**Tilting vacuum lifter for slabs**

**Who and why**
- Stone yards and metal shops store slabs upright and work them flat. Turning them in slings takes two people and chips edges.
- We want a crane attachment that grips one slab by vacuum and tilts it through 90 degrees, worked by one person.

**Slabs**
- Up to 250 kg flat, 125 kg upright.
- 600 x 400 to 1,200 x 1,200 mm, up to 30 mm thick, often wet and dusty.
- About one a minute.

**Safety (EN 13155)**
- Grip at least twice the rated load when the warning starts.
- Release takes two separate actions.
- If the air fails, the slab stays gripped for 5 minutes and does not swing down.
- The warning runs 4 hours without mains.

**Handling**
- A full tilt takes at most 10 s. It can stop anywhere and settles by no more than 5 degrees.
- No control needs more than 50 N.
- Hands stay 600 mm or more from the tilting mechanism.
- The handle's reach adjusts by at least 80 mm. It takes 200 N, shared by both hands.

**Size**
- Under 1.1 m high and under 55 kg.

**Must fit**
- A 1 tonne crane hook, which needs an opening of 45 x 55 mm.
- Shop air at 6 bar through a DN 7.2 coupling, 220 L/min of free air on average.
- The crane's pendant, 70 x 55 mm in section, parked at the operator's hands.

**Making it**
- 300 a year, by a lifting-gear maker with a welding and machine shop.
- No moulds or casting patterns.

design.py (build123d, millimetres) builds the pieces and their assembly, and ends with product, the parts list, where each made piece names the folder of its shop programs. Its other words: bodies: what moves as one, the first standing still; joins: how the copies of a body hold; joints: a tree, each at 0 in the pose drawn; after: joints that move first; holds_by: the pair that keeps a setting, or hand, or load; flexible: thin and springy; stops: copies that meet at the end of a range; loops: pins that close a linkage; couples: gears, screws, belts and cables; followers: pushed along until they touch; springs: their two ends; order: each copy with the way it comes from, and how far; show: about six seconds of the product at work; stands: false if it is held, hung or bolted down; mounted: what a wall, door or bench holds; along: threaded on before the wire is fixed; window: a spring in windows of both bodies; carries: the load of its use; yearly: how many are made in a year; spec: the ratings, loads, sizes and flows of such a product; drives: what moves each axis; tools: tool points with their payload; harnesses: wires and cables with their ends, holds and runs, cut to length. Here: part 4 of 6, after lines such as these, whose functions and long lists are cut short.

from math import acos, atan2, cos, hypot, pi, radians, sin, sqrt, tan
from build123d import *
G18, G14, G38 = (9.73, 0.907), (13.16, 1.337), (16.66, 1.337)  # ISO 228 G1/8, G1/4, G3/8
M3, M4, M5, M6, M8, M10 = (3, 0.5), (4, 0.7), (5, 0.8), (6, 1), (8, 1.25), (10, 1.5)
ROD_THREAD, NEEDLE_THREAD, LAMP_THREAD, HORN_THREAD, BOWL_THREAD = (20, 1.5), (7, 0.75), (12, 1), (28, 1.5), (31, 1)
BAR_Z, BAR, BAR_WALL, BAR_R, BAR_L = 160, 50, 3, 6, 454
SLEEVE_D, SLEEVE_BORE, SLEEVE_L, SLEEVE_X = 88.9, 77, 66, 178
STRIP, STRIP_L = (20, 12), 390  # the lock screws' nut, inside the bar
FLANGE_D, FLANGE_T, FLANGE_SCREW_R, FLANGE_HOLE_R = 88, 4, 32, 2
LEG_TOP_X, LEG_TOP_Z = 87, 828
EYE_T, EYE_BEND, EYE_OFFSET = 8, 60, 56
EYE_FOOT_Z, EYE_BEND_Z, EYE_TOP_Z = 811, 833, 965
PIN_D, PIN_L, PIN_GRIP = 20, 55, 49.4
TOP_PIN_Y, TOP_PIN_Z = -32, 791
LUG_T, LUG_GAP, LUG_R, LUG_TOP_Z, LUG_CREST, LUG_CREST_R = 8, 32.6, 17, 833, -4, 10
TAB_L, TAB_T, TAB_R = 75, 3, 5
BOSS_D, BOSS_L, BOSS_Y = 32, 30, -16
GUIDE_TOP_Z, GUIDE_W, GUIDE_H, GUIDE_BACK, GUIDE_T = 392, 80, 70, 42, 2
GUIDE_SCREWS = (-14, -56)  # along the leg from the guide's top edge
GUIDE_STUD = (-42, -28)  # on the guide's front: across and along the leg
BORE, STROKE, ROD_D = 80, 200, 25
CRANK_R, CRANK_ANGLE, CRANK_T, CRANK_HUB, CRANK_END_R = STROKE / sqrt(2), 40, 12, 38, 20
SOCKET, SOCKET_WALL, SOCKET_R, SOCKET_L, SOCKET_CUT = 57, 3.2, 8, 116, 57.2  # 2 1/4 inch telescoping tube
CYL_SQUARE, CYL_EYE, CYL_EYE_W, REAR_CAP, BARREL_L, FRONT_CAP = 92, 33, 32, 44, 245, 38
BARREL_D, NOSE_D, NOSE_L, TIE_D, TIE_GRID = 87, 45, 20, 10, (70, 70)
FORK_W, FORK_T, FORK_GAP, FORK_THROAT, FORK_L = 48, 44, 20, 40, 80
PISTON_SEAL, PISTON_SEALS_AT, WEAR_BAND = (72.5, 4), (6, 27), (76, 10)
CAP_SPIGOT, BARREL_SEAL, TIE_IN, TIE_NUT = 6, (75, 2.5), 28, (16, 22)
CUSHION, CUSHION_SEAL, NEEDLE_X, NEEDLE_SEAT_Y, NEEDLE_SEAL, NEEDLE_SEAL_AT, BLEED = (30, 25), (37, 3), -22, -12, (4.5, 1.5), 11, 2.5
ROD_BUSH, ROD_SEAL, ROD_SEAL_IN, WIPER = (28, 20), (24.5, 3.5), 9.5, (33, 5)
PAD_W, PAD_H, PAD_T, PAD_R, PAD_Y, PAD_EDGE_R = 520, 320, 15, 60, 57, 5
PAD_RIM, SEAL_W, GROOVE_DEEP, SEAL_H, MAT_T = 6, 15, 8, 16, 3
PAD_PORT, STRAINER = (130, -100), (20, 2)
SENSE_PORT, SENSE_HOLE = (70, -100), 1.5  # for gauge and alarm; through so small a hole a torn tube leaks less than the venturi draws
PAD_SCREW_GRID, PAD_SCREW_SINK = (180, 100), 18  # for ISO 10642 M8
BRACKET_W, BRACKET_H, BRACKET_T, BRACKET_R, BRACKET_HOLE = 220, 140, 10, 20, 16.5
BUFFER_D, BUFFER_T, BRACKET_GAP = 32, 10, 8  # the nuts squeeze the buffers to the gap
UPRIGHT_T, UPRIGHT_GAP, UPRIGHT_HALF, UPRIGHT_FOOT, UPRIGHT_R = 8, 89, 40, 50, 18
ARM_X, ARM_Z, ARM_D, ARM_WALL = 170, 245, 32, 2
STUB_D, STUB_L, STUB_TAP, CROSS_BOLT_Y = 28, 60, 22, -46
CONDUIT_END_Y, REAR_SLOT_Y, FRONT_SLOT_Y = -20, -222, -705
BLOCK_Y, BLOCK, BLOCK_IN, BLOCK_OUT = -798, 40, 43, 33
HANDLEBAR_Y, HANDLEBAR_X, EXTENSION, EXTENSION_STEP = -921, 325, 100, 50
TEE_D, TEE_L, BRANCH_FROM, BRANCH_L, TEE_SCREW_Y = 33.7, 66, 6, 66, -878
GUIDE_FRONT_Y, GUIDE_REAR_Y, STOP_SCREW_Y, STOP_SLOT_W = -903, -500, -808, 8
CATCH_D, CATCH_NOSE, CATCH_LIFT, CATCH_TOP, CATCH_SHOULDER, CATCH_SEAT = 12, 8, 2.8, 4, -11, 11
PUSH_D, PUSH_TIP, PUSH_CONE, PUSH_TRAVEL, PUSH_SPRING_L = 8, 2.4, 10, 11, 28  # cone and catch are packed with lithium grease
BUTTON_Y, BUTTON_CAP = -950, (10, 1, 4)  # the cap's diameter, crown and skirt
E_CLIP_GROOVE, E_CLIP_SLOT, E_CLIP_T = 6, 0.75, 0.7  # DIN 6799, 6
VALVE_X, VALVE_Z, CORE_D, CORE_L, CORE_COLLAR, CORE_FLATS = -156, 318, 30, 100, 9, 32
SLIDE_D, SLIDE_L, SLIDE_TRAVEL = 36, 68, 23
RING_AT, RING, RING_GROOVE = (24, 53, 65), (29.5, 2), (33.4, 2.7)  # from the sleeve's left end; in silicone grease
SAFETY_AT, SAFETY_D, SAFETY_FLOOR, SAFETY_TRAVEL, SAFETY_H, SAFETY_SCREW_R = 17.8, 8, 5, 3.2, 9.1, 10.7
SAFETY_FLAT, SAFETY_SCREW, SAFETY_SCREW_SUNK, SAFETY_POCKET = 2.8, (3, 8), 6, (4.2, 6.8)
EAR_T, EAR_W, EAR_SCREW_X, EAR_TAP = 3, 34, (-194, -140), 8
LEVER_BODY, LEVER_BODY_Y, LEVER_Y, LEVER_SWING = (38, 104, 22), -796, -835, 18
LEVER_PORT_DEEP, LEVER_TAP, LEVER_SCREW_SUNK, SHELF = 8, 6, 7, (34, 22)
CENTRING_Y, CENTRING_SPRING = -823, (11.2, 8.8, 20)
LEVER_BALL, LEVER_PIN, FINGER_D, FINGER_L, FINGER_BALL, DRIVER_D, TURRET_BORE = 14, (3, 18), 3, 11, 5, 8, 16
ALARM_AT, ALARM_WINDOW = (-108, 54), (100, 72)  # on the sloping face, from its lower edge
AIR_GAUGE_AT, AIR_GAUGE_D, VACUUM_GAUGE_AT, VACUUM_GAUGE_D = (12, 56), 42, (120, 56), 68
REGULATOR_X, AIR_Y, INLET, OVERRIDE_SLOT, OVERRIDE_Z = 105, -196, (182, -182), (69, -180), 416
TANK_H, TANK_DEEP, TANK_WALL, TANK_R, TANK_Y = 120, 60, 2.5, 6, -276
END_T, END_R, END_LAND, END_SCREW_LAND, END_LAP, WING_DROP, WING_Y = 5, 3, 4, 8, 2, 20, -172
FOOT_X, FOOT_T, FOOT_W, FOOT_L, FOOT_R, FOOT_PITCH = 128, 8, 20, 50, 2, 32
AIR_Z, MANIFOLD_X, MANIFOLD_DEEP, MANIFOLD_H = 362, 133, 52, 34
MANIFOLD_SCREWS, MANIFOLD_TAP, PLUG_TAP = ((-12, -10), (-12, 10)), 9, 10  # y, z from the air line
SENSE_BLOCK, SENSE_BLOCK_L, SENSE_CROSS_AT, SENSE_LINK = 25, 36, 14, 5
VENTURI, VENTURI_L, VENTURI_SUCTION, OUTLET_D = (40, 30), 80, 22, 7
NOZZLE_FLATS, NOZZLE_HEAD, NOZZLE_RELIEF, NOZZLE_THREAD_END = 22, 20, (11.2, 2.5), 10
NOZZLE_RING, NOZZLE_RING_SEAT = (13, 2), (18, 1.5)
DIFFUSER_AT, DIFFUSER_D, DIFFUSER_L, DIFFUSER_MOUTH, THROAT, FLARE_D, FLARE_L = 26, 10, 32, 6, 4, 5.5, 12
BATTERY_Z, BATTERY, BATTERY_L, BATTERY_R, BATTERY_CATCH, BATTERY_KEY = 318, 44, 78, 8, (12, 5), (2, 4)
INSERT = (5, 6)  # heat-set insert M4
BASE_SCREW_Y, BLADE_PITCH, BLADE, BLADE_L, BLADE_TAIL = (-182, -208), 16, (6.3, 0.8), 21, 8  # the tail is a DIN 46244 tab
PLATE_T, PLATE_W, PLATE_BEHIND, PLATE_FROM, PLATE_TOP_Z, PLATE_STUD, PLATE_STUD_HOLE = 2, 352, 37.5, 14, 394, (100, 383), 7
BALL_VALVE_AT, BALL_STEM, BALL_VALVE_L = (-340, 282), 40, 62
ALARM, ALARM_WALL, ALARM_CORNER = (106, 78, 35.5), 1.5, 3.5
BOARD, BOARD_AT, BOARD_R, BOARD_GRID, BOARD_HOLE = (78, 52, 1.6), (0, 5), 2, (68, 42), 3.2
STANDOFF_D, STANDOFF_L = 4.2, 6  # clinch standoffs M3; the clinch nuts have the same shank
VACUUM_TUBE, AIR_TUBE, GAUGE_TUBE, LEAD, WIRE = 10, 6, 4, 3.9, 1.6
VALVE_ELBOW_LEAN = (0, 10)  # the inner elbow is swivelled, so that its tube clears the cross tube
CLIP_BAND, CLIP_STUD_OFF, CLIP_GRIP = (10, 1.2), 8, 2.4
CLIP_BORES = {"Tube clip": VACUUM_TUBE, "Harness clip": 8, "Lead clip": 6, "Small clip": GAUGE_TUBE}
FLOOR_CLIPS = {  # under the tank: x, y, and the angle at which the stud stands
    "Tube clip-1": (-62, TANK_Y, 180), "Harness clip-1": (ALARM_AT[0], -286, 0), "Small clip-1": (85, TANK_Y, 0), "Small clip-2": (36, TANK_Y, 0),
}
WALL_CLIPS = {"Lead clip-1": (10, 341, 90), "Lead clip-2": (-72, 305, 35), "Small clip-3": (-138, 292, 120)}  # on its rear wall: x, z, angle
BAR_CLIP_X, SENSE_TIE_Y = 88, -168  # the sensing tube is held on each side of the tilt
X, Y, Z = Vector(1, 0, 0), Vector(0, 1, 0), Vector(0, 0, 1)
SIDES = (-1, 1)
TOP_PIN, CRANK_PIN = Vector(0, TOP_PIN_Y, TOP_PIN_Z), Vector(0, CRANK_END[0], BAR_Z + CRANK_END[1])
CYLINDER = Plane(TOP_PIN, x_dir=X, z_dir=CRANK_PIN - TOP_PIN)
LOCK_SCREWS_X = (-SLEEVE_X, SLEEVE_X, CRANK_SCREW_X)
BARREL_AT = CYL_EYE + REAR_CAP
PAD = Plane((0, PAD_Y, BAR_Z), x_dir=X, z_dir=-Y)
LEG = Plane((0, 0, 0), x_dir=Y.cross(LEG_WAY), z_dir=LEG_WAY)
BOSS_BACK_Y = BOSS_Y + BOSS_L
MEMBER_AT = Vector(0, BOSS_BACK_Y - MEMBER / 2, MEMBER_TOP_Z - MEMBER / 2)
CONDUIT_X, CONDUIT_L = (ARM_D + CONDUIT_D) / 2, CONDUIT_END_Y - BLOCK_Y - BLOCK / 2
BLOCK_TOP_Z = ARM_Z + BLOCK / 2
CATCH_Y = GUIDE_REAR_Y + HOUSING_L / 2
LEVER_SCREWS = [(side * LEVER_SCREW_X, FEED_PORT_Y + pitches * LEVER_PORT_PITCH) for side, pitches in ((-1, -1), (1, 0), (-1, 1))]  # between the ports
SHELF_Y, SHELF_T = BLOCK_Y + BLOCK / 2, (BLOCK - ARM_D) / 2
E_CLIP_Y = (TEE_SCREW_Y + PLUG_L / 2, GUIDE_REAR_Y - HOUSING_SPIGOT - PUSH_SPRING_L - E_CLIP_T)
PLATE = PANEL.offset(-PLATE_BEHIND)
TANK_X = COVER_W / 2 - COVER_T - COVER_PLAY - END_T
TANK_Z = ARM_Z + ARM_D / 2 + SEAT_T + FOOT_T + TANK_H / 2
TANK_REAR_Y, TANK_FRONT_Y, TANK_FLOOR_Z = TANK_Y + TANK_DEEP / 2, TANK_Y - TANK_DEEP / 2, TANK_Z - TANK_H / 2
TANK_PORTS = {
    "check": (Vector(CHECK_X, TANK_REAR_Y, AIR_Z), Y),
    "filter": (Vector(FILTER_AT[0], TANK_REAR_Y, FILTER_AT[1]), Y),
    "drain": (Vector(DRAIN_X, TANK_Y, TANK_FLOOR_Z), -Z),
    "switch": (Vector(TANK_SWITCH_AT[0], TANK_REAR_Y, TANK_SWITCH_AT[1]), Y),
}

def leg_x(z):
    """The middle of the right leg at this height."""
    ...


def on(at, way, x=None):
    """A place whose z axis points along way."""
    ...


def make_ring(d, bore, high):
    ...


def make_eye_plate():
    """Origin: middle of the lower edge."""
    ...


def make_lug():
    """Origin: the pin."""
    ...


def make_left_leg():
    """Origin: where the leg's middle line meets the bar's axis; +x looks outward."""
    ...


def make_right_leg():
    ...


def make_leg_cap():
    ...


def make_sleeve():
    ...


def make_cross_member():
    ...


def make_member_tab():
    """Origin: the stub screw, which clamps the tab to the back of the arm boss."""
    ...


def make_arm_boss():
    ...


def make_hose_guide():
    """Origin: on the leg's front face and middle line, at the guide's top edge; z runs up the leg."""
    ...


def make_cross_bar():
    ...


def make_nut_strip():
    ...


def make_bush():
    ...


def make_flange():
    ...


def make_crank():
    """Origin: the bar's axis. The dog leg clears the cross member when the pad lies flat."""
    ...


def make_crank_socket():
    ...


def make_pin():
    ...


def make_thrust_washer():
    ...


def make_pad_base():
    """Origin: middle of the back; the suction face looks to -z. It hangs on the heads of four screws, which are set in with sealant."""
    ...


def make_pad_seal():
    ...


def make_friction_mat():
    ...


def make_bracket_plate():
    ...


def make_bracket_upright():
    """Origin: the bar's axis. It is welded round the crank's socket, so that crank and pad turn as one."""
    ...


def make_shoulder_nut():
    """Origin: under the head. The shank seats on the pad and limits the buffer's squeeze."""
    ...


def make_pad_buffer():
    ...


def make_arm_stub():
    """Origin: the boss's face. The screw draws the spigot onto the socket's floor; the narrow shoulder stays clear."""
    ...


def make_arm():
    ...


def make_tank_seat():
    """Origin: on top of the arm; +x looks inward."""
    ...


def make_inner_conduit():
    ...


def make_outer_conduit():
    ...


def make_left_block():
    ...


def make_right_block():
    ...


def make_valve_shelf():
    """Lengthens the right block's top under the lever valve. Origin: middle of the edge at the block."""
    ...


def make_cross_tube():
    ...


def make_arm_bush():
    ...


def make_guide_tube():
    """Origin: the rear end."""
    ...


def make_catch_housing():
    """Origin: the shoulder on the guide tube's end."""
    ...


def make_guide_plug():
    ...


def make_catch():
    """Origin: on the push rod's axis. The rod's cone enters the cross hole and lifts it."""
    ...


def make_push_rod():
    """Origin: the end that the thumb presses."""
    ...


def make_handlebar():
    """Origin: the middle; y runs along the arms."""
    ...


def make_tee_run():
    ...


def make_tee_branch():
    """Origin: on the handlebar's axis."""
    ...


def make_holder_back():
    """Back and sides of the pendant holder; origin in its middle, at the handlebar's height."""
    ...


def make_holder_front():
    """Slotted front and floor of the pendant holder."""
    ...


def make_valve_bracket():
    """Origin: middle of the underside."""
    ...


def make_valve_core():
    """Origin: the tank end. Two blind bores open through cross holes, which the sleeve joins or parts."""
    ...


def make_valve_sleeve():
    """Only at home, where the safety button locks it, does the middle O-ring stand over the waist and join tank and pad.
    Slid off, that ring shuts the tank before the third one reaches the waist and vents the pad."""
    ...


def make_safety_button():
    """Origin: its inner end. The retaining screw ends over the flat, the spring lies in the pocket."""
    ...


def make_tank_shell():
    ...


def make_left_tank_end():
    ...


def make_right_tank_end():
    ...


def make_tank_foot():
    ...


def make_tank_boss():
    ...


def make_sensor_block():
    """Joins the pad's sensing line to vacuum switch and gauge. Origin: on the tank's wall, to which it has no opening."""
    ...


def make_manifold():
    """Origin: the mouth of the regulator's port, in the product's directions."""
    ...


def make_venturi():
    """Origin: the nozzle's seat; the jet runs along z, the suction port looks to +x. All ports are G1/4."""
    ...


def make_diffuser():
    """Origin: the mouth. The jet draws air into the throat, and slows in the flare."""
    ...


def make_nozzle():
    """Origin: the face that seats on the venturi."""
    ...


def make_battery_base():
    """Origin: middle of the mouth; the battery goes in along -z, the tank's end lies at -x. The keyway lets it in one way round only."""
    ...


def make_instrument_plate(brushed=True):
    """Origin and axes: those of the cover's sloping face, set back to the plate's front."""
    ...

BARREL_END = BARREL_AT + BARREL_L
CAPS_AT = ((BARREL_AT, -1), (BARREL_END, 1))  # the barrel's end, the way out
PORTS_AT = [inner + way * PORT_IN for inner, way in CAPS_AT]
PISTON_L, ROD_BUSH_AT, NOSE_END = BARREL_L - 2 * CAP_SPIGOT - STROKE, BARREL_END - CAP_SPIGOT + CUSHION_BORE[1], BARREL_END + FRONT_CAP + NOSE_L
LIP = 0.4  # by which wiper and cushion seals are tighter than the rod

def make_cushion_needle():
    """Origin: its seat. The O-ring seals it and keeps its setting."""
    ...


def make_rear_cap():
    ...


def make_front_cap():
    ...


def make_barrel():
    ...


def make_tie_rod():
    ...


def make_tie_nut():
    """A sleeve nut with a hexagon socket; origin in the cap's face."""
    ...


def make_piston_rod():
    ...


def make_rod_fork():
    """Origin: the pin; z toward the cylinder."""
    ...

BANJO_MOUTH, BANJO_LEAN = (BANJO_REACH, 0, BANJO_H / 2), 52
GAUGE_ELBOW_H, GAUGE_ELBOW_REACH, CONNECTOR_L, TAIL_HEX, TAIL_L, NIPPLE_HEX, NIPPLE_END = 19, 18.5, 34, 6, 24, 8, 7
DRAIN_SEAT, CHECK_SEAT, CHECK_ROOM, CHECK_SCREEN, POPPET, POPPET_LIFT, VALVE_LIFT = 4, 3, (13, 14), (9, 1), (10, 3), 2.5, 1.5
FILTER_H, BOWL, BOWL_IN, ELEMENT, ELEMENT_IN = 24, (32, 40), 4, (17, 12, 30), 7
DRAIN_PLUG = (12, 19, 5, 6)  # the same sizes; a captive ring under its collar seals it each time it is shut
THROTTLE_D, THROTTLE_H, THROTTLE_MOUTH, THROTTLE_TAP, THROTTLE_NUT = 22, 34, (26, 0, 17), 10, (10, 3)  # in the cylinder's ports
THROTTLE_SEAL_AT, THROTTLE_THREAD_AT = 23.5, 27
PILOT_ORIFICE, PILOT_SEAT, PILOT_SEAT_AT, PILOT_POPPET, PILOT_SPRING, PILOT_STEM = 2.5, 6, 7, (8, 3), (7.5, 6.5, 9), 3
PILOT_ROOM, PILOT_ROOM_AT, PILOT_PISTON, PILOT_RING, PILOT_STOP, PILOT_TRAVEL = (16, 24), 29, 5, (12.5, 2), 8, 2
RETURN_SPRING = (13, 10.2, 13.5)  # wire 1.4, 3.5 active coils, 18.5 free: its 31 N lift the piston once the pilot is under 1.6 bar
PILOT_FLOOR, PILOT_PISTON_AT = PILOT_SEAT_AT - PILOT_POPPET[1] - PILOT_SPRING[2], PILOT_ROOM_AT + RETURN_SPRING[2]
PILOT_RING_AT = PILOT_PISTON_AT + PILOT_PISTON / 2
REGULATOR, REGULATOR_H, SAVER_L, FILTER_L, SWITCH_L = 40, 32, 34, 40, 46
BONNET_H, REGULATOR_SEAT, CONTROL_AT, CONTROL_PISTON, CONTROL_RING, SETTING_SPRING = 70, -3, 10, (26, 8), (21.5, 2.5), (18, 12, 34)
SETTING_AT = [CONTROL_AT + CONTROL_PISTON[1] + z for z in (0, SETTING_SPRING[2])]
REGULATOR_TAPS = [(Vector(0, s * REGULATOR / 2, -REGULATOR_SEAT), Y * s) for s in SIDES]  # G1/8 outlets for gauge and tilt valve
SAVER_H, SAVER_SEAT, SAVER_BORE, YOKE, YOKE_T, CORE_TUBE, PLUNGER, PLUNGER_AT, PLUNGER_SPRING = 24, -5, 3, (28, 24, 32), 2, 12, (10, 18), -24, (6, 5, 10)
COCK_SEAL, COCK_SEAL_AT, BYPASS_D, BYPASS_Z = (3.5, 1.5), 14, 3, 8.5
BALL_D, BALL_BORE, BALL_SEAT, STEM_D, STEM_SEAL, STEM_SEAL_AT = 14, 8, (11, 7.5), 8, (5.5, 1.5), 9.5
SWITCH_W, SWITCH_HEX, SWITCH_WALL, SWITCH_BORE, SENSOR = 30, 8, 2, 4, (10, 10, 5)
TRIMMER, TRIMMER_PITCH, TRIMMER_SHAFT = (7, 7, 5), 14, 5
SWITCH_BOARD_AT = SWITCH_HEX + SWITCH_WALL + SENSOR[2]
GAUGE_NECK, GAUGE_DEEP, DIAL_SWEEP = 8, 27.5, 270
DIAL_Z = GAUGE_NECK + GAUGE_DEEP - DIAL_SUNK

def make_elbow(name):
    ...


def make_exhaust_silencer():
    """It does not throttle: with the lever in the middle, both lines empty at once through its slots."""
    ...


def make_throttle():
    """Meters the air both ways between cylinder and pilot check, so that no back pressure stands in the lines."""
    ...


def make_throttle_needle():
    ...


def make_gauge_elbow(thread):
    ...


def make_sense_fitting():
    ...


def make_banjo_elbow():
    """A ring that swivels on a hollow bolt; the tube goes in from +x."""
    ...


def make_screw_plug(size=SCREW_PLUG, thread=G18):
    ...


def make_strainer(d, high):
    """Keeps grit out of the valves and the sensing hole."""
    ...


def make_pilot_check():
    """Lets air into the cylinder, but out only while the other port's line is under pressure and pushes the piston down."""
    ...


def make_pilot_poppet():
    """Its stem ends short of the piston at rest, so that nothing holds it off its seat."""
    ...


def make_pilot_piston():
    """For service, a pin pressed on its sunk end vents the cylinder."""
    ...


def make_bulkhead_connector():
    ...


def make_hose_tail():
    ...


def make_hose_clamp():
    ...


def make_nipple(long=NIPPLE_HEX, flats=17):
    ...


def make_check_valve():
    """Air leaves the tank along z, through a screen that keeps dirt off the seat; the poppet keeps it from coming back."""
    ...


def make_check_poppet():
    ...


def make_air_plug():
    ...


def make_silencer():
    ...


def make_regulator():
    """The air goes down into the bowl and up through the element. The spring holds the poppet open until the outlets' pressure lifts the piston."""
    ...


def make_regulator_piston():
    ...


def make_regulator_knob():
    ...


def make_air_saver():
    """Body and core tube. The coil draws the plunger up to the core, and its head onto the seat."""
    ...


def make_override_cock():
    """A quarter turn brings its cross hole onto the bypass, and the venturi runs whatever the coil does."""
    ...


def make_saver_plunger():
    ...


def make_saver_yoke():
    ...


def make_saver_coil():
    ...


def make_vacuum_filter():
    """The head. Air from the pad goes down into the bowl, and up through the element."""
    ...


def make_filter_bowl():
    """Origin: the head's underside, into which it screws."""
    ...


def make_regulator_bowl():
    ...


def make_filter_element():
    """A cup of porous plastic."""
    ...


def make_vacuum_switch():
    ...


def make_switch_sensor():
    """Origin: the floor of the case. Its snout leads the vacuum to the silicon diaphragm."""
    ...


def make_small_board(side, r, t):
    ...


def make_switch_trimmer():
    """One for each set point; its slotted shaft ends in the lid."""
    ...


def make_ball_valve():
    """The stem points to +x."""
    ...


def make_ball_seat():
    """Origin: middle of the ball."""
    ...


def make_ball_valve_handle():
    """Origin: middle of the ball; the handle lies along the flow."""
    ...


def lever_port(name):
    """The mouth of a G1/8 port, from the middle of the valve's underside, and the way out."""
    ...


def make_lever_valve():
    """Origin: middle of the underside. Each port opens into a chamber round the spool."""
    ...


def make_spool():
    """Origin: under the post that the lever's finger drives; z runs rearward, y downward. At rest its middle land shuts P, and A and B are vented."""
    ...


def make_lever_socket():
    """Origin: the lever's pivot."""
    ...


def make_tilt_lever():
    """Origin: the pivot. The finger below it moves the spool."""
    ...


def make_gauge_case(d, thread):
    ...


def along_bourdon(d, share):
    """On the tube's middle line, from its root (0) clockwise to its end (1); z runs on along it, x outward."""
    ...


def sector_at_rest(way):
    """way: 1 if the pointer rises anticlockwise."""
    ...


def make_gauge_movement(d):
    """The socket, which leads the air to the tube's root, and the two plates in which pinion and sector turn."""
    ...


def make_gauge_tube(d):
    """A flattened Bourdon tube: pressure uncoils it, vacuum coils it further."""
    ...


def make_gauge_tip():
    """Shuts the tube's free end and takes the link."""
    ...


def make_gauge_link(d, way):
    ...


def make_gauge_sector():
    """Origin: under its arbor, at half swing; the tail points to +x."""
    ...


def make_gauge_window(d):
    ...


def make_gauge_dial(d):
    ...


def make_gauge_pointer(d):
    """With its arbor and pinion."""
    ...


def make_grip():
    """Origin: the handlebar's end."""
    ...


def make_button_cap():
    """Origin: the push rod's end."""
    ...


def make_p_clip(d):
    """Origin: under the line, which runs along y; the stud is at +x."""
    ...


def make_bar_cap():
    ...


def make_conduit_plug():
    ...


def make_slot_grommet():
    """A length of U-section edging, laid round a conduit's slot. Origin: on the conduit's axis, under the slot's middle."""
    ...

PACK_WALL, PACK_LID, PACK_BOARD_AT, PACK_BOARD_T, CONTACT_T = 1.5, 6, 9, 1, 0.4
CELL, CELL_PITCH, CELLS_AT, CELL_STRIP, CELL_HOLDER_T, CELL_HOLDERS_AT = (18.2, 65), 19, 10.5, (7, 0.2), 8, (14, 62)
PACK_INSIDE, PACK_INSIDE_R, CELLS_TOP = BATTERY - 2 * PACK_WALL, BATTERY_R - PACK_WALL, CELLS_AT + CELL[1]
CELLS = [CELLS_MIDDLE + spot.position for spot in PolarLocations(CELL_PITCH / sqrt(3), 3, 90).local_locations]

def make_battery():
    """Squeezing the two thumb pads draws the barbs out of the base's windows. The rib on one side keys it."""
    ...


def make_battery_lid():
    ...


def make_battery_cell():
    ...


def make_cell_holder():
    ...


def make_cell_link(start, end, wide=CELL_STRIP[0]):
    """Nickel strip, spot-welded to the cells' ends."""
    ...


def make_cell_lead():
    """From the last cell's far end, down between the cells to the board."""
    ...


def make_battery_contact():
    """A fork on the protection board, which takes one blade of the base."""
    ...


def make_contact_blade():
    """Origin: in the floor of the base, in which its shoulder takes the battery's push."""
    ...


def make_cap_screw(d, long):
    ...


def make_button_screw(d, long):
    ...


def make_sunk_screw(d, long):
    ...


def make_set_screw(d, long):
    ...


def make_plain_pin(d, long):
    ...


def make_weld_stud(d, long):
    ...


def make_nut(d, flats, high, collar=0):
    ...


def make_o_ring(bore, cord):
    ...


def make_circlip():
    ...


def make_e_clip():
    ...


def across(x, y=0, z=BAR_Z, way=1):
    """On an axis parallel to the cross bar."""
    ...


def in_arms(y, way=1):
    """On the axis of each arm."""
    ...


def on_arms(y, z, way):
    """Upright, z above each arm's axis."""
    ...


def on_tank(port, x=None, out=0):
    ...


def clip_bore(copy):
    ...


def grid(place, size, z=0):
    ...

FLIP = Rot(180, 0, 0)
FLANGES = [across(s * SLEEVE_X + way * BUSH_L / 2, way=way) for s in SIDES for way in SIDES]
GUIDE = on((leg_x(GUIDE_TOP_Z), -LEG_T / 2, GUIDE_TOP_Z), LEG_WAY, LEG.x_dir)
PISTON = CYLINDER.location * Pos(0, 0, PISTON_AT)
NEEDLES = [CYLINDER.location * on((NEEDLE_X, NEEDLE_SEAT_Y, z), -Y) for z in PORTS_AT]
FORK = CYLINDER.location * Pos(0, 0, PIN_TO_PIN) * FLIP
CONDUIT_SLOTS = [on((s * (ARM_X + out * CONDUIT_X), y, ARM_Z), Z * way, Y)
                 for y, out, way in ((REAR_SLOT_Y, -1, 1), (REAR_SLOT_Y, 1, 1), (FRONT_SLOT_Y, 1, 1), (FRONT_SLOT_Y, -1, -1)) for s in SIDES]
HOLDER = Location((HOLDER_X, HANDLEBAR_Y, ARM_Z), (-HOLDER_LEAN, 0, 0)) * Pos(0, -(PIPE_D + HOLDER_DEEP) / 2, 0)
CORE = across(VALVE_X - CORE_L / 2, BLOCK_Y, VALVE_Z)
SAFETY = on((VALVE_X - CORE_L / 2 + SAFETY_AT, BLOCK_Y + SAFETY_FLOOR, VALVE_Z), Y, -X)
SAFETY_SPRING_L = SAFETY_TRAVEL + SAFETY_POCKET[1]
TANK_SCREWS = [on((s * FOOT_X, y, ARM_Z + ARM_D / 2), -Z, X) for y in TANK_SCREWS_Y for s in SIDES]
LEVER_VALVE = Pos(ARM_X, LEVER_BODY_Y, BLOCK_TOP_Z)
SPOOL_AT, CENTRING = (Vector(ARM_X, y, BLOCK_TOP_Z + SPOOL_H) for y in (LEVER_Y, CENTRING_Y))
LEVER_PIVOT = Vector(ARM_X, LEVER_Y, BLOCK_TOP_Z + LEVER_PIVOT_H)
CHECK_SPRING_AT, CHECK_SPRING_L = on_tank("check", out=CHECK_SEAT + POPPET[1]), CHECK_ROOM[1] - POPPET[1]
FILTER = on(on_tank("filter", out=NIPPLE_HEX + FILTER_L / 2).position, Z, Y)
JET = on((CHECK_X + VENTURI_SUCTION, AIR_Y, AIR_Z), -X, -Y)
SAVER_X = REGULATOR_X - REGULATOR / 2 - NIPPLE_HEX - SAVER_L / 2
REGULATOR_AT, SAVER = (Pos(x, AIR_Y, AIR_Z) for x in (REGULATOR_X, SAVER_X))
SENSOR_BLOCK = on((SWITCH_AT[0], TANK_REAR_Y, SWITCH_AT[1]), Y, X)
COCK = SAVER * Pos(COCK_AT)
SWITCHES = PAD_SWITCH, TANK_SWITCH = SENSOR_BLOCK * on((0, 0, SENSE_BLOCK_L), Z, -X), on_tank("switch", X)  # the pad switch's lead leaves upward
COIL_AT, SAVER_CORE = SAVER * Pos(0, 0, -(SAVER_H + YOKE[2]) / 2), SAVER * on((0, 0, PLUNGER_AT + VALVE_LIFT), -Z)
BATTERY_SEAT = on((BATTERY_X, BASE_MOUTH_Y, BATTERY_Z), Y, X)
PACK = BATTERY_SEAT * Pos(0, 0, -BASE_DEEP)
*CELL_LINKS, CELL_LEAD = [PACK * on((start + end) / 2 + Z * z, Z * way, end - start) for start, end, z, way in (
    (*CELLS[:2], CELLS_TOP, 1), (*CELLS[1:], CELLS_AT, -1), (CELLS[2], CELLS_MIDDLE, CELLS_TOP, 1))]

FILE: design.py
BALL_VALVE = on((TANK_X + END_T, *BALL_VALVE_AT), X, Z)
ALARM_BACK = PLATE.location * Pos(*ALARM_AT)
ALARM_FACE = ALARM_BACK * Pos(0, 0, ALARM[2])
BOARD_SEAT = ALARM_BACK * Pos(*BOARD_AT, STANDOFF_L - PLATE_T)
AIR_GAUGE, VACUUM_GAUGE = PLATE.location * Pos(*AIR_GAUGE_AT), PLATE.location * Pos(*VACUUM_GAUGE_AT)
GAUGES = {"air": (AIR_GAUGE, AIR_GAUGE_D, -1), "vacuum": (VACUUM_GAUGE, VACUUM_GAUGE_D, 1)}  # place, size, the way that the pointer rises
DIAL = Pos(0, 0, DIAL_Z)
PLATE_STUDS = [on((s * PLATE_STUD[0], TANK_FRONT_Y, PLATE_STUD[1]), -Y, X) for s in SIDES]
CLIPS = {**{copy: on((x, y, TANK_FLOOR_Z), -Z, X) * Rot(0, 0, angle) for copy, (x, y, angle) in FLOOR_CLIPS.items()},
         **{copy: on((x, TANK_REAR_Y, z), Y, X) * Rot(0, 0, angle) for copy, (x, z, angle) in WALL_CLIPS.items()}}
CLIP_STUDS = [place * Pos(clip_bore(copy) / 2 + CLIP_STUD_OFF, 0, 0) for copy, place in CLIPS.items()]
BAR_CLIP_SCREW = on((BAR_CLIP_X, -BAR / 2, BAR_Z), -Y, Z)
BAR_CLIP = BAR_CLIP_SCREW * Pos(-GAUGE_TUBE / 2 - CLIP_STUD_OFF, 0, 0)

THROTTLES = [CYLINDER.location * on((0, -CYL_SQUARE / 2, z), -Y, Z * -s) for z, s in zip(PORTS_AT, SIDES)]
PILOT_CHECKS = [place * on(THROTTLE_MOUTH, X, Y * s) for place, s in zip(THROTTLES, SIDES)]  # along the barrel, their tubes to the right
VALVE_ELBOWS = [on((VALVE_X + s * (CORE_L / 2 + EAR_T), BLOCK_Y, VALVE_Z), X * s, Y * tan(radians(lean)) - Z) for s, lean in zip(SIDES, VALVE_ELBOW_LEAN)]
EXHAUSTS = [LEVER_VALVE * on(*lever_port(name), Z) for name in "RS"]
FEED_ELBOW, *PORT_ELBOWS = [LEVER_VALVE * on(*lever_port(name), aim) for name, aim in zip("PBA", (Y - Z * 1.2, Y - Z * 0.2, Y - Z * 0.4))]  # A and B
FILTER_ELBOW = on_tank("filter", -X - Z * 0.3, NIPPLE_HEX + FILTER_L)
AIR_GAUGE_TAP, TILT_FEED = [REGULATOR_AT * on(*outlet, aim) for outlet, aim in zip(REGULATOR_TAPS, (-Z, X * 0.45 - Z))]
SENSE_ELBOWS = [SENSOR_BLOCK * on((s * SENSE_BLOCK / 2, 0, SENSE_CROSS_AT), X * s, Y) for s in SIDES]  # to the gauge, from the pad
SENSE_FITTING = PAD.location * Pos(*SENSE_PORT)
GAUGE_ELBOWS = [gauge * on((0, 0, -PLATE_T), -Z, aim) for gauge, aim in ((AIR_GAUGE, X - Y), (VACUUM_GAUGE, -X - Y))]
BANJOS = [on((x, AIR_Y, AIR_Z), X * s, Z - Y * tan(radians(BANJO_LEAN))) for x, s in zip((SAVER_X - SAVER_L / 2, JET.position.X + NOZZLE_HEAD), SIDES)]
CONNECTOR = on((TANK_X, *BALL_VALVE_AT), -X, Z)
VALVE_TAIL, PAD_TAIL = BALL_VALVE * Pos(0, 0, BALL_VALVE_L), PAD.location * Pos(*PAD_PORT)

if __name__ == "__main__":
    lug, leg_cap, sleeve, arm_boss, bush, flange, pin = make_lug(), make_leg_cap(), make_sleeve(), make_arm_boss(), make_bush(), make_flange(), make_pin()
    tank_boss, flange_screw, lock_screw = make_tank_boss(), make_sunk_screw(4, 12), make_cap_screw(10, 20)
    assembly = Compound(children=[
        Pos(0, 0, EYE_FOOT_Z) * make_eye_plate(),  # Eye plate-1
        Pos(-leg_x(BAR_Z), 0, BAR_Z) * Rot(0, 0, 180) * LEG.location * make_left_leg(),  # Left leg-1
        Pos(leg_x(BAR_Z), 0, BAR_Z) * LEG.location * make_right_leg(),  # Right leg-1
        *[Pos(s * LEG_TOP_X, way * EYE_T / 2, LEG_TOP_Z) * Rot(0, 0, 90 - 90 * way) * leg_cap for s in SIDES for way in SIDES],  # Leg cap
        *[across(s * (LUG_GAP + LUG_T) / 2, TOP_PIN_Y, TOP_PIN_Z) * lug for s in SIDES],  # Lug
        *[across(s * SLEEVE_X) * sleeve for s in SIDES],  # Sleeve
        Pos(MEMBER_AT) * make_cross_member(),  # Cross member-1
        *[on((s * ARM_X, BOSS_BACK_Y, ARM_Z), Y, X * -s) * make_member_tab() for s in SIDES],  # Member tab
        *[place * arm_boss for place in in_arms(BOSS_Y)],  # Arm boss
        GUIDE * make_hose_guide(),  # Hose guide-1
        GUIDE * on((GUIDE_STUD[0], -GUIDE_T, GUIDE_STUD[1]), -Y) * make_weld_stud(4, 12),  # Guide stud-1
        *[GUIDE * on((0, -GUIDE_T, along), -Y) * make_button_screw(3, 6) for along in GUIDE_SCREWS],  # Guide screw
        across(0) * make_cross_bar(),  # Cross bar-1
        across(0) * Pos(0, BAR_WALL + (STRIP[1] - BAR) / 2) * make_nut_strip(),  # Nut strip-1
        *[across(s * SLEEVE_X) * bush for s in SIDES],  # Bush
        *[place * flange for place in FLANGES],  # Flange
        *[place * Pos(0, 0, FLANGE_T) * spot * flange_screw for place in FLANGES for spot in PolarLocations(FLANGE_SCREW_R, 4).local_locations],  # Flange screw
        *[on((x, 0, BAR_Z - size / 2), -Z) * lock_screw for x, size in zip(LOCK_SCREWS_X, (BAR, BAR, SOCKET))],  # Lock screw
        *[across(s * BAR_L / 2, way=s) * make_bar_cap() for s in SIDES],  # Bar cap
        across(0) * make_crank(),  # Crank-1
        across(0) * make_crank_socket(),  # Crank socket-1
        *[across(*at) * pin for at in (TOP_PIN, CRANK_PIN)],  # Pin
        *[across(s * PIN_GRIP / 2, at.Y, at.Z, s) * make_circlip() for at in (TOP_PIN, CRANK_PIN) for s in SIDES],  # Circlip
        *[across(s * (CRANK_T / 2 + 0.1), CRANK_PIN.Y, CRANK_PIN.Z, s) * make_thrust_washer() for s in SIDES],  # Thrust washer
        CYLINDER.location * make_rear_cap(),  # Cylinder rear cap-1
        CYLINDER.location * make_front_cap(),  # Cylinder front cap-1
        CYLINDER.location * Pos(0, 0, BARREL_AT) * make_barrel(),  # Cylinder barrel-1
        *[place * make_tie_rod() for place in grid(CYLINDER.location, TIE_GRID, BARREL_AT + BARREL_L / 2)],  # Cylinder tie rod
        *[place * make_tie_nut() for place in grid(CYLINDER.location, TIE_GRID, BARREL_END + FRONT_CAP)],  # Tie rod nut
        *[CYLINDER.location * Pos(0, 0, inner - way * CAP_SPIGOT / 2) * make_o_ring(*BARREL_SEAL) for inner, way in CAPS_AT],  # Barrel seal
        *[CYLINDER.location * on((0, 0, inner), Z * -way) * make_ring(CUSHION_SEAL[0], CUSHION[0] - LIP, CUSHION_SEAL[1]) for inner, way in CAPS_AT],  # Cushion ring
        *[place * make_cushion_needle() for place in NEEDLES],  # Cushion needle
        *[place * Pos(0, 0, NEEDLE_SEAL_AT) * make_o_ring(*NEEDLE_SEAL) for place in NEEDLES],  # Needle seal
        CYLINDER.location * Pos(0, 0, NOSE_END) * make_ring(WIPER[0], ROD_D - LIP, -WIPER[1]),  # Rod wiper-1
        CYLINDER.location * Pos(0, 0, ROD_BUSH_AT) * make_ring(ROD_BUSH[0], ROD_D + 0.1, ROD_BUSH[1]),  # Rod bush-1
        CYLINDER.location * Pos(0, 0, NOSE_END - ROD_SEAL_IN) * make_o_ring(*ROD_SEAL),  # Rod seal-1
        PISTON * make_piston_rod(),  # Piston rod-1
        *[PISTON * Pos(0, 0, z) * make_o_ring(*PISTON_SEAL) for z in PISTON_SEALS_AT],  # Piston seal
        PISTON * Pos(0, 0, (PISTON_L - WEAR_BAND[1]) / 2) * make_ring(BORE - 0.1, *WEAR_BAND),  # Wear band-1
        FORK * make_rod_fork(),  # Rod fork-1
        FORK * Pos(0, 0, FORK_L) * make_nut(20, 30, 10),  # Rod nut-1
        *[place * make_throttle() for place in THROTTLES],  # Throttle
        *[place * make_throttle_needle() for place in THROTTLES],  # Throttle needle
        *[place * Pos(0, 0, THROTTLE_SEAL_AT) * make_o_ring(*NEEDLE_SEAL) for place in THROTTLES],  # Throttle seal
        *[place * Pos(0, 0, THROTTLE_H) * make_nut(NEEDLE_THREAD[0], *THROTTLE_NUT) for place in THROTTLES],  # Throttle nut
        *[place * make_pilot_check() for place in PILOT_CHECKS],  # Pilot check
        *[place * make_pilot_poppet() for place in PILOT_CHECKS],  # Pilot poppet
        *[place * make_pilot_piston() for place in PILOT_CHECKS],  # Pilot piston
        *[place * Pos(0, 0, PILOT_ROOM_AT) * make_ring(*RETURN_SPRING) for place in PILOT_CHECKS],  # Pilot return spring
        *[place * Pos(0, 0, PILOT_RING_AT) * make_o_ring(*PILOT_RING) for place in PILOT_CHECKS],  # Pilot seal
        *[place * Pos(0, 0, PILOT_FLOOR) * make_ring(*PILOT_SPRING) for place in PILOT_CHECKS],  # Pilot spring
        PAD.location * make_pad_base(),  # Pad base-1
        PAD.location * Pos(0, 0, GROOVE_DEEP - PAD_T - SEAL_H) * make_pad_seal(),  # Pad seal-1
        PAD.location * Pos(0, 0, -PAD_T - MAT_T) * make_friction_mat(),  # Friction mat-1
        PAD.location * Pos(0, 0, BRACKET_GAP) * make_bracket_plate(),  # Bracket plate-1
        *[across(s * (UPRIGHT_GAP + UPRIGHT_T) / 2) * make_bracket_upright() for s in SIDES],  # Bracket upright
        *[place * FLIP * make_sunk_screw(8, 40) for place in grid(PAD.location, PAD_SCREW_GRID, -PAD_T)],  # Pad screw
        *[place * make_pad_buffer() for place in grid(PAD.location, PAD_SCREW_GRID, (BRACKET_GAP - BUFFER_T) / 2)],  # Pad buffer
        *[place * make_shoulder_nut() for place in grid(PAD.location, PAD_SCREW_GRID, BRACKET_GAP + BRACKET_T)],  # Shoulder nut
        PAD_TAIL * make_hose_tail(),  # Pad hose tail-1
        *[port * Pos(0, 0, -PAD_T) * make_strainer(*STRAINER) for port in (PAD_TAIL, SENSE_FITTING)],  # Pad strainer
        SENSE_FITTING * make_sense_fitting(),  # Sense fitting-1
        *[place * make_arm_stub() for place in in_arms(BOSS_Y)],  # Arm stub
        *[place * make_ring(20, 10.5, 2) for place in in_arms(BOSS_BACK_Y + TAB_T)],  # Stub washer
        *[place * make_cap_screw(10, 30) for place in in_arms(BOSS_BACK_Y + TAB_T + 2)],  # Stub screw
        *[place * make_arm() for place in in_arms(BOSS_Y)],  # Arm
        *[place * Pos(-s * CONDUIT_X, 0, 0) * make_inner_conduit() for s, place in zip(SIDES, in_arms(CONDUIT_END_Y))],  # Inner conduit
        *[place * Pos(s * CONDUIT_X, 0, 0) * make_outer_conduit() for s, place in zip(SIDES, in_arms(CONDUIT_END_Y))],  # Outer conduit
        *[place * Pos(s * CONDUIT_X, 0, 0) * make_conduit_plug() for place in in_arms(CONDUIT_END_Y) for s in SIDES],  # Conduit plug
        *[place * make_slot_grommet() for place in CONDUIT_SLOTS],  # Slot grommet
        Pos(-ARM_X, BLOCK_Y, ARM_Z) * make_left_block(),  # Left block-1
        Pos(ARM_X, BLOCK_Y, ARM_Z) * make_right_block(),  # Right block-1
        Pos(ARM_X, SHELF_Y, BLOCK_TOP_Z - SHELF_T) * make_valve_shelf(),  # Valve shelf-1
        across(0, BLOCK_Y, ARM_Z) * make_cross_tube(),  # Cross tube-1
        *[on((s * ARM_X, TANK_Y, ARM_Z + ARM_D / 2), Z, X * -s) * make_tank_seat() for s in SIDES],  # Tank seat
        *[place * make_button_screw(6, 40) for place in on_arms(CROSS_BOLT_Y, ARM_D / 2, 1)],  # Cross bolt
        *[place * make_nut(6, 10, 5.2, 1.8) for place in on_arms(CROSS_BOLT_Y, -ARM_D / 2, -1)],  # Cross bolt nut
        *[place * make_arm_bush() for place in in_arms(BLOCK_Y)],  # Arm bush
        *[place * make_button_screw(5, 10) for place in on_arms(STOP_SCREW_Y, -BLOCK / 2, -1)],  # Stop screw
        *[place * make_guide_tube() for place in in_arms(GUIDE_REAR_Y)],  # Guide tube
        *[place * make_catch_housing() for place in in_arms(GUIDE_REAR_Y)],  # Catch housing
        *[place * make_guide_plug() for place in in_arms(TEE_SCREW_Y)],  # Guide plug
        *[place * make_catch() for place in on_arms(CATCH_Y, 0, 1)],  # Catch
        *[place * make_ring(7, 5.8, CATCH_SEAT - CATCH_TOP) for place in on_arms(CATCH_Y, CATCH_TOP, 1)],  # Catch spring
        *[place * make_push_rod() for place in in_arms(BUTTON_Y)],  # Push rod
        *[place * make_button_cap() for place in in_arms(BUTTON_Y)],  # Button cap
        *[place * make_e_clip() for y in E_CLIP_Y for place in in_arms(y)],  # Push rod clip
        *[place * make_ring(11, 9, PUSH_SPRING_L) for place in in_arms(E_CLIP_Y[1] + E_CLIP_T)],  # Button spring
        on((0, HANDLEBAR_Y, ARM_Z), X, Z) * make_handlebar(),  # Handlebar-1
        *[on((s * ARM_X, HANDLEBAR_Y, ARM_Z), X * s, Z) * make_tee_run() for s in SIDES],  # Tee run
        *[place * make_tee_branch() for place in in_arms(HANDLEBAR_Y)],  # Tee branch
        *[place * make_button_screw(6, 12) for way in (1, -1) for place in on_arms(TEE_SCREW_Y, way * TEE_D / 2, way)],  # Tee screw
        *[across(s * HANDLEBAR_X, HANDLEBAR_Y, ARM_Z, s) * make_grip() for s in SIDES],  # Grip
        HOLDER * make_holder_back(),  # Holder back-1
        HOLDER * make_holder_front(),  # Holder front-1
        Pos(VALVE_X, BLOCK_Y, BLOCK_TOP_Z) * make_valve_bracket(),  # Valve bracket-1
        *[Pos(x, BLOCK_Y, BLOCK_TOP_Z + EAR_T) * make_button_screw(5, 10) for x in EAR_SCREW_X],  # Bracket screw
        CORE * make_valve_core(),  # Valve core-1
        CORE * Pos(0, 0, SLIDE_TRAVEL) * make_valve_sleeve(),  # Valve sleeve-1
        *[CORE * Pos(0, 0, SLIDE_TRAVEL + z) * make_o_ring(*RING) for z in RING_AT],  # Valve O-ring
        SAFETY * Pos(0, 0, SAFETY_TRAVEL) * make_safety_button(),  # Safety button-1
        SAFETY * make_ring(4, 3.2, SAFETY_SPRING_L),  # Safety spring-1
        CORE * Pos(SAFETY_SCREW_R, 0, SAFETY_AT - SAFETY_FLAT - 0.2 - SAFETY_SCREW[1]) * FLIP * make_set_screw(*SAFETY_SCREW),  # Retaining screw-1
        *[place * make_elbow("Valve elbow") for place in VALVE_ELBOWS],  # Valve elbow
        LEVER_VALVE * make_lever_valve(),  # Lever valve-1

        on(SPOOL_AT, Y, X) * make_spool(),  # Spool-1
        on(CENTRING, Y) * make_ring(*CENTRING_SPRING),  # Centring spring-1
        on(LEVER_PIVOT - X * (LEVER_PIN[1] / 2), X) * make_plain_pin(*LEVER_PIN),  # Lever pin-1
        Pos(LEVER_PIVOT) * make_lever_socket(),  # Lever socket-1
        Pos(LEVER_PIVOT) * make_tilt_lever(),  # Tilt lever-1
        *[Pos(ARM_X + x, y, BLOCK_TOP_Z + LEVER_BODY[2] - LEVER_SCREW_SUNK) * make_cap_screw(4, 20) for x, y in LEVER_SCREWS],  # Lever valve screw
        *[place * make_exhaust_silencer() for place in EXHAUSTS],  # Exhaust silencer
        *[place * make_elbow("Long elbow") for place in (FEED_ELBOW, PORT_ELBOWS[0])],  # Long elbow
        *[place * make_elbow("Port elbow") for place in (PORT_ELBOWS[1], TILT_FEED)],  # Port elbow
        Pos(0, TANK_Y, TANK_Z) * make_tank_shell(),  # Tank shell-1
        across(-TANK_X - END_T / 2, TANK_Y, TANK_Z) * make_left_tank_end(),  # Left tank end-1
        across(TANK_X + END_T / 2, TANK_Y, TANK_Z) * make_right_tank_end(),  # Right tank end-1
        *[Pos(s * FOOT_X, TANK_Y, TANK_FLOOR_Z - FOOT_T) * make_tank_foot() for s in SIDES],  # Tank foot
        *[on(at, way) * tank_boss for at, way in TANK_PORTS.values()],  # Tank boss
        SENSOR_BLOCK * make_sensor_block(),  # Sensor block-1
        *[place * make_ring(12, 6.4, 1.6) for place in TANK_SCREWS],  # Tank washer
        *[place * Pos(0, 0, 1.6) * make_cap_screw(6, 12) for place in TANK_SCREWS],  # Tank screw
        *[place * make_weld_stud(5, 12) for place in PLATE_STUDS],  # Weld stud
        *[place * make_weld_stud(3, 8) for place in CLIP_STUDS],  # Clip stud
        CLIPS["Tube clip-1"] * make_p_clip(CLIP_BORES["Tube clip"]),  # Tube clip-1
        CLIPS["Harness clip-1"] * make_p_clip(CLIP_BORES["Harness clip"]),  # Harness clip-1
        *[CLIPS[f"Lead clip-{n}"] * make_p_clip(CLIP_BORES["Lead clip"]) for n in (1, 2)],  # Lead clip
        *[place * make_p_clip(CLIP_BORES["Small clip"]) for place in (*[CLIPS[f"Small clip-{n}"] for n in (1, 2, 3)], BAR_CLIP)],  # Small clip
        *[place * Pos(0, 0, CLIP_GRIP) * make_ring(7, 3.2, 0.5) for place in (*CLIP_STUDS, BAR_CLIP_SCREW)],  # Clip washer
        BAR_CLIP_SCREW * Pos(0, 0, CLIP_GRIP + 0.5) * make_button_screw(3, 6),  # Clip screw-1
        *[place * Pos(0, 0, CLIP_GRIP + 0.5) * make_nut(3, 5.5, 2.4, 1.6) for place in CLIP_STUDS],  # Clip nut
        Pos(MANIFOLD_X, AIR_Y, AIR_Z) * make_manifold(),  # Manifold-1
        *[on((TANK_X + END_T, AIR_Y + y, AIR_Z + z), X) * flange_screw for y, z in MANIFOLD_SCREWS],  # Manifold screw
        Pos(*INLET, AIR_Z + MANIFOLD_H / 2) * make_air_plug(),  # Air plug-1
        on((INLET[0], AIR_Y - MANIFOLD_DEEP / 2, AIR_Z), -Y) * make_screw_plug(),  # Manifold plug-1
        *[place * make_nipple() for place in (on((MANIFOLD_X, AIR_Y, AIR_Z), -X), on((REGULATOR_X - REGULATOR / 2, AIR_Y, AIR_Z), -X), on_tank("filter"))],  # Nipple
        REGULATOR_AT * make_regulator(),  # Regulator-1
        REGULATOR_AT * make_regulator_piston(),  # Regulator piston-1
        REGULATOR_AT * Pos(0, 0, CONTROL_AT + CONTROL_PISTON[1] / 2) * make_o_ring(*CONTROL_RING),  # Regulator seal-1
        REGULATOR_AT * Pos(0, 0, SETTING_AT[0]) * make_ring(*SETTING_SPRING),  # Regulator spring-1
        REGULATOR_AT * make_regulator_knob(),  # Regulator knob-1
        REGULATOR_AT * Pos(0, 0, -REGULATOR_H / 2) * make_regulator_bowl(),  # Regulator bowl-1
        REGULATOR_AT * Pos(0, 0, ELEMENT_IN - REGULATOR_H / 2) * make_filter_element(),  # Regulator element-1
        SAVER * make_air_saver(),  # Air saver-1
        COCK * make_override_cock(),  # Override cock-1
        COCK * Pos(0, 0, COCK_SEAL_AT) * make_o_ring(*COCK_SEAL),  # Override seal-1
        SAVER * make_saver_plunger(),  # Saver plunger-1
        SAVER_CORE * make_ring(*PLUNGER_SPRING),  # Saver spring-1
        COIL_AT * make_saver_coil(),  # Saver coil-1
        COIL_AT * make_saver_yoke(),  # Saver yoke-1
        *[place * make_banjo_elbow() for place in BANJOS],  # Banjo elbow
        JET * make_venturi(),  # Venturi-1
        JET * make_nozzle(),  # Nozzle-1
        JET * Pos(0, 0, DIFFUSER_AT) * make_diffuser(),  # Diffuser-1
        JET * Pos(0, 0, NOZZLE_RING_SEAT[1] / 2) * make_o_ring(*NOZZLE_RING),  # Nozzle O-ring-1
        JET * Pos(0, 0, VENTURI_L) * make_silencer(),  # Silencer-1
        on_tank("check") * make_check_valve(),  # Check valve-1
        on_tank("check", out=-NIPPLE_END) * make_strainer(*CHECK_SCREEN),  # Check screen-1
        on_tank("check", out=CHECK_SEAT) * make_check_poppet(),  # Check poppet-1
        CHECK_SPRING_AT * make_ring(8.6, 8, CHECK_SPRING_L),  # Check spring-1
        FILTER * make_vacuum_filter(),  # Vacuum filter-1
        FILTER * Pos(0, 0, -FILTER_H / 2) * make_filter_bowl(),  # Filter bowl-1
        FILTER * Pos(0, 0, BOWL_IN - FILTER_H / 2) * make_filter_element(),  # Filter element-1
        FILTER_ELBOW * make_elbow("Filter elbow"),  # Filter elbow-1
        *[place * make_vacuum_switch() for place in SWITCHES],  # Vacuum switch
        *[place * Pos(0, 0, SWITCH_HEX + SWITCH_WALL) * make_switch_sensor() for place in SWITCHES],  # Switch sensor
        *[place * Pos(0, 0, SWITCH_BOARD_AT) * make_small_board(SWITCH_W - 2 * SWITCH_WALL, 1, BOARD[2]) for place in SWITCHES],  # Switch board
        *[place * Pos(s * TRIMMER_PITCH / 2, 0, SWITCH_BOARD_AT + BOARD[2]) * make_switch_trimmer() for place in SWITCHES for s in SIDES],  # Switch trimmer
        on_tank("drain") * make_screw_plug(DRAIN_PLUG, G14),  # Drain plug-1
        AIR_GAUGE_TAP * make_elbow("Air gauge tap"),  # Air gauge tap-1
        *[place * make_elbow("Sense elbow") for place in SENSE_ELBOWS],  # Sense elbow
        BALL_VALVE * make_ball_valve(),  # Ball valve-1
        BALL_VALVE * Pos(0, 0, BALL_STEM) * make_ball_valve_handle(),  # Ball valve handle-1
        *[BALL_VALVE * on((0, 0, BALL_STEM), Z * s) * make_ball_seat() for s in SIDES],  # Ball seat
        BALL_VALVE * on((STEM_SEAL_AT, 0, BALL_STEM), X) * make_o_ring(*STEM_SEAL),  # Stem seal-1
        CONNECTOR * make_bulkhead_connector(),  # Bulkhead connector-1
        VALVE_TAIL * make_hose_tail(),  # Valve hose tail-1
        *[tail * Pos(0, 0, TAIL_HEX + TAIL_L / 2) * Rot(0, 0, 180) * make_hose_clamp() for tail in (VALVE_TAIL, PAD_TAIL)],  # Hose clamp
        BATTERY_SEAT * make_battery_base(),  # Battery base-1
        *[on((-TANK_X, y, BATTERY_Z), -X) * make_ring(INSERT[0], M4[0], -INSERT[1]) for y in BASE_SCREW_Y],  # Base insert
        *[on((-TANK_X - END_T, y, BATTERY_Z), -X) * make_sunk_screw(4, 10) for y in BASE_SCREW_Y],  # Base screw
        *[PACK * Pos(s * BLADE_PITCH / 2, 0) * make_contact_blade() for s in SIDES],  # Contact blade
        PACK * make_battery(),  # Battery-1
        PACK * make_battery_lid(),  # Battery lid-1
        *[PACK * Pos(at + Z * CELLS_AT) * make_battery_cell() for at in CELLS],  # Battery cell
        *[PACK * Pos(0, 0, z) * make_cell_holder() for z in CELL_HOLDERS_AT],  # Cell holder
        *[place * make_cell_link(*CELLS[:2]) for place in CELL_LINKS],  # Cell link
        CELL_LEAD * make_cell_lead(),  # Cell lead-1
        PACK * Pos(CELLS[0] + Z * CELLS_AT) * make_plain_pin(CELL_STRIP[0], PACK_BOARD_AT + PACK_BOARD_T - CELLS_AT),  # Cell tab-1
        PACK * Pos(0, 0, PACK_BOARD_AT) * make_small_board(PACK_INSIDE, PACK_INSIDE_R, PACK_BOARD_T),  # Protection board-1
        *[PACK * Pos(s * BLADE_PITCH / 2, 0, PACK_BOARD_AT) * make_battery_contact() for s in SIDES],  # Battery contact
        PLATE.location * make_instrument_plate(),  # Instrument plate-1
        *[place * Pos(0, 0, PLATE_T) * make_ring(10, 5.3, 1) for place in PLATE_STUDS],  # Plate washer
        *[place * Pos(0, 0, PLATE_T + 1) * make_nut(5, 8, 4.7, 1.5) for place in PLATE_STUDS],  # Plate nut
        AIR_GAUGE * make_gauge_case(AIR_GAUGE_D, G18),  # Air gauge-1
        AIR_GAUGE * DIAL * make_gauge_dial(AIR_GAUGE_D),  # Air gauge dial-1
        AIR_GAUGE * make_gauge_movement(AIR_GAUGE_D),  # Air gauge movement-1
        AIR_GAUGE * make_gauge_tube(AIR_GAUGE_D),  # Air gauge tube-1
        AIR_GAUGE * along_bourdon(AIR_GAUGE_D, 1) * make_gauge_tip(),  # Air gauge tip-1
        AIR_GAUGE * make_gauge_link(AIR_GAUGE_D, -1),  # Air gauge link-1
        AIR_GAUGE * sector_at_rest(-1) * make_gauge_sector(),  # Air gauge sector-1
        AIR_GAUGE * Rot(0, 0, 90 + DIAL_SWEEP / 2) * make_gauge_pointer(AIR_GAUGE_D),  # Air gauge pointer-1
        AIR_GAUGE * make_gauge_window(AIR_GAUGE_D),  # Air gauge window-1
        GAUGE_ELBOWS[0] * make_gauge_elbow(G18),  # Air gauge elbow-1
        VACUUM_GAUGE * make_gauge_case(VACUUM_GAUGE_D, G14),  # Vacuum gauge-1
        VACUUM_GAUGE * DIAL * make_gauge_dial(VACUUM_GAUGE_D),  # Vacuum gauge dial-1
        VACUUM_GAUGE * make_gauge_movement(VACUUM_GAUGE_D),  # Vacuum gauge movement-1
        VACUUM_GAUGE * make_gauge_tube(VACUUM_GAUGE_D),  # Vacuum gauge tube-1
        VACUUM_GAUGE * along_bourdon(VACUUM_GAUGE_D, 1) * make_gauge_tip(),  # Vacuum gauge tip-1
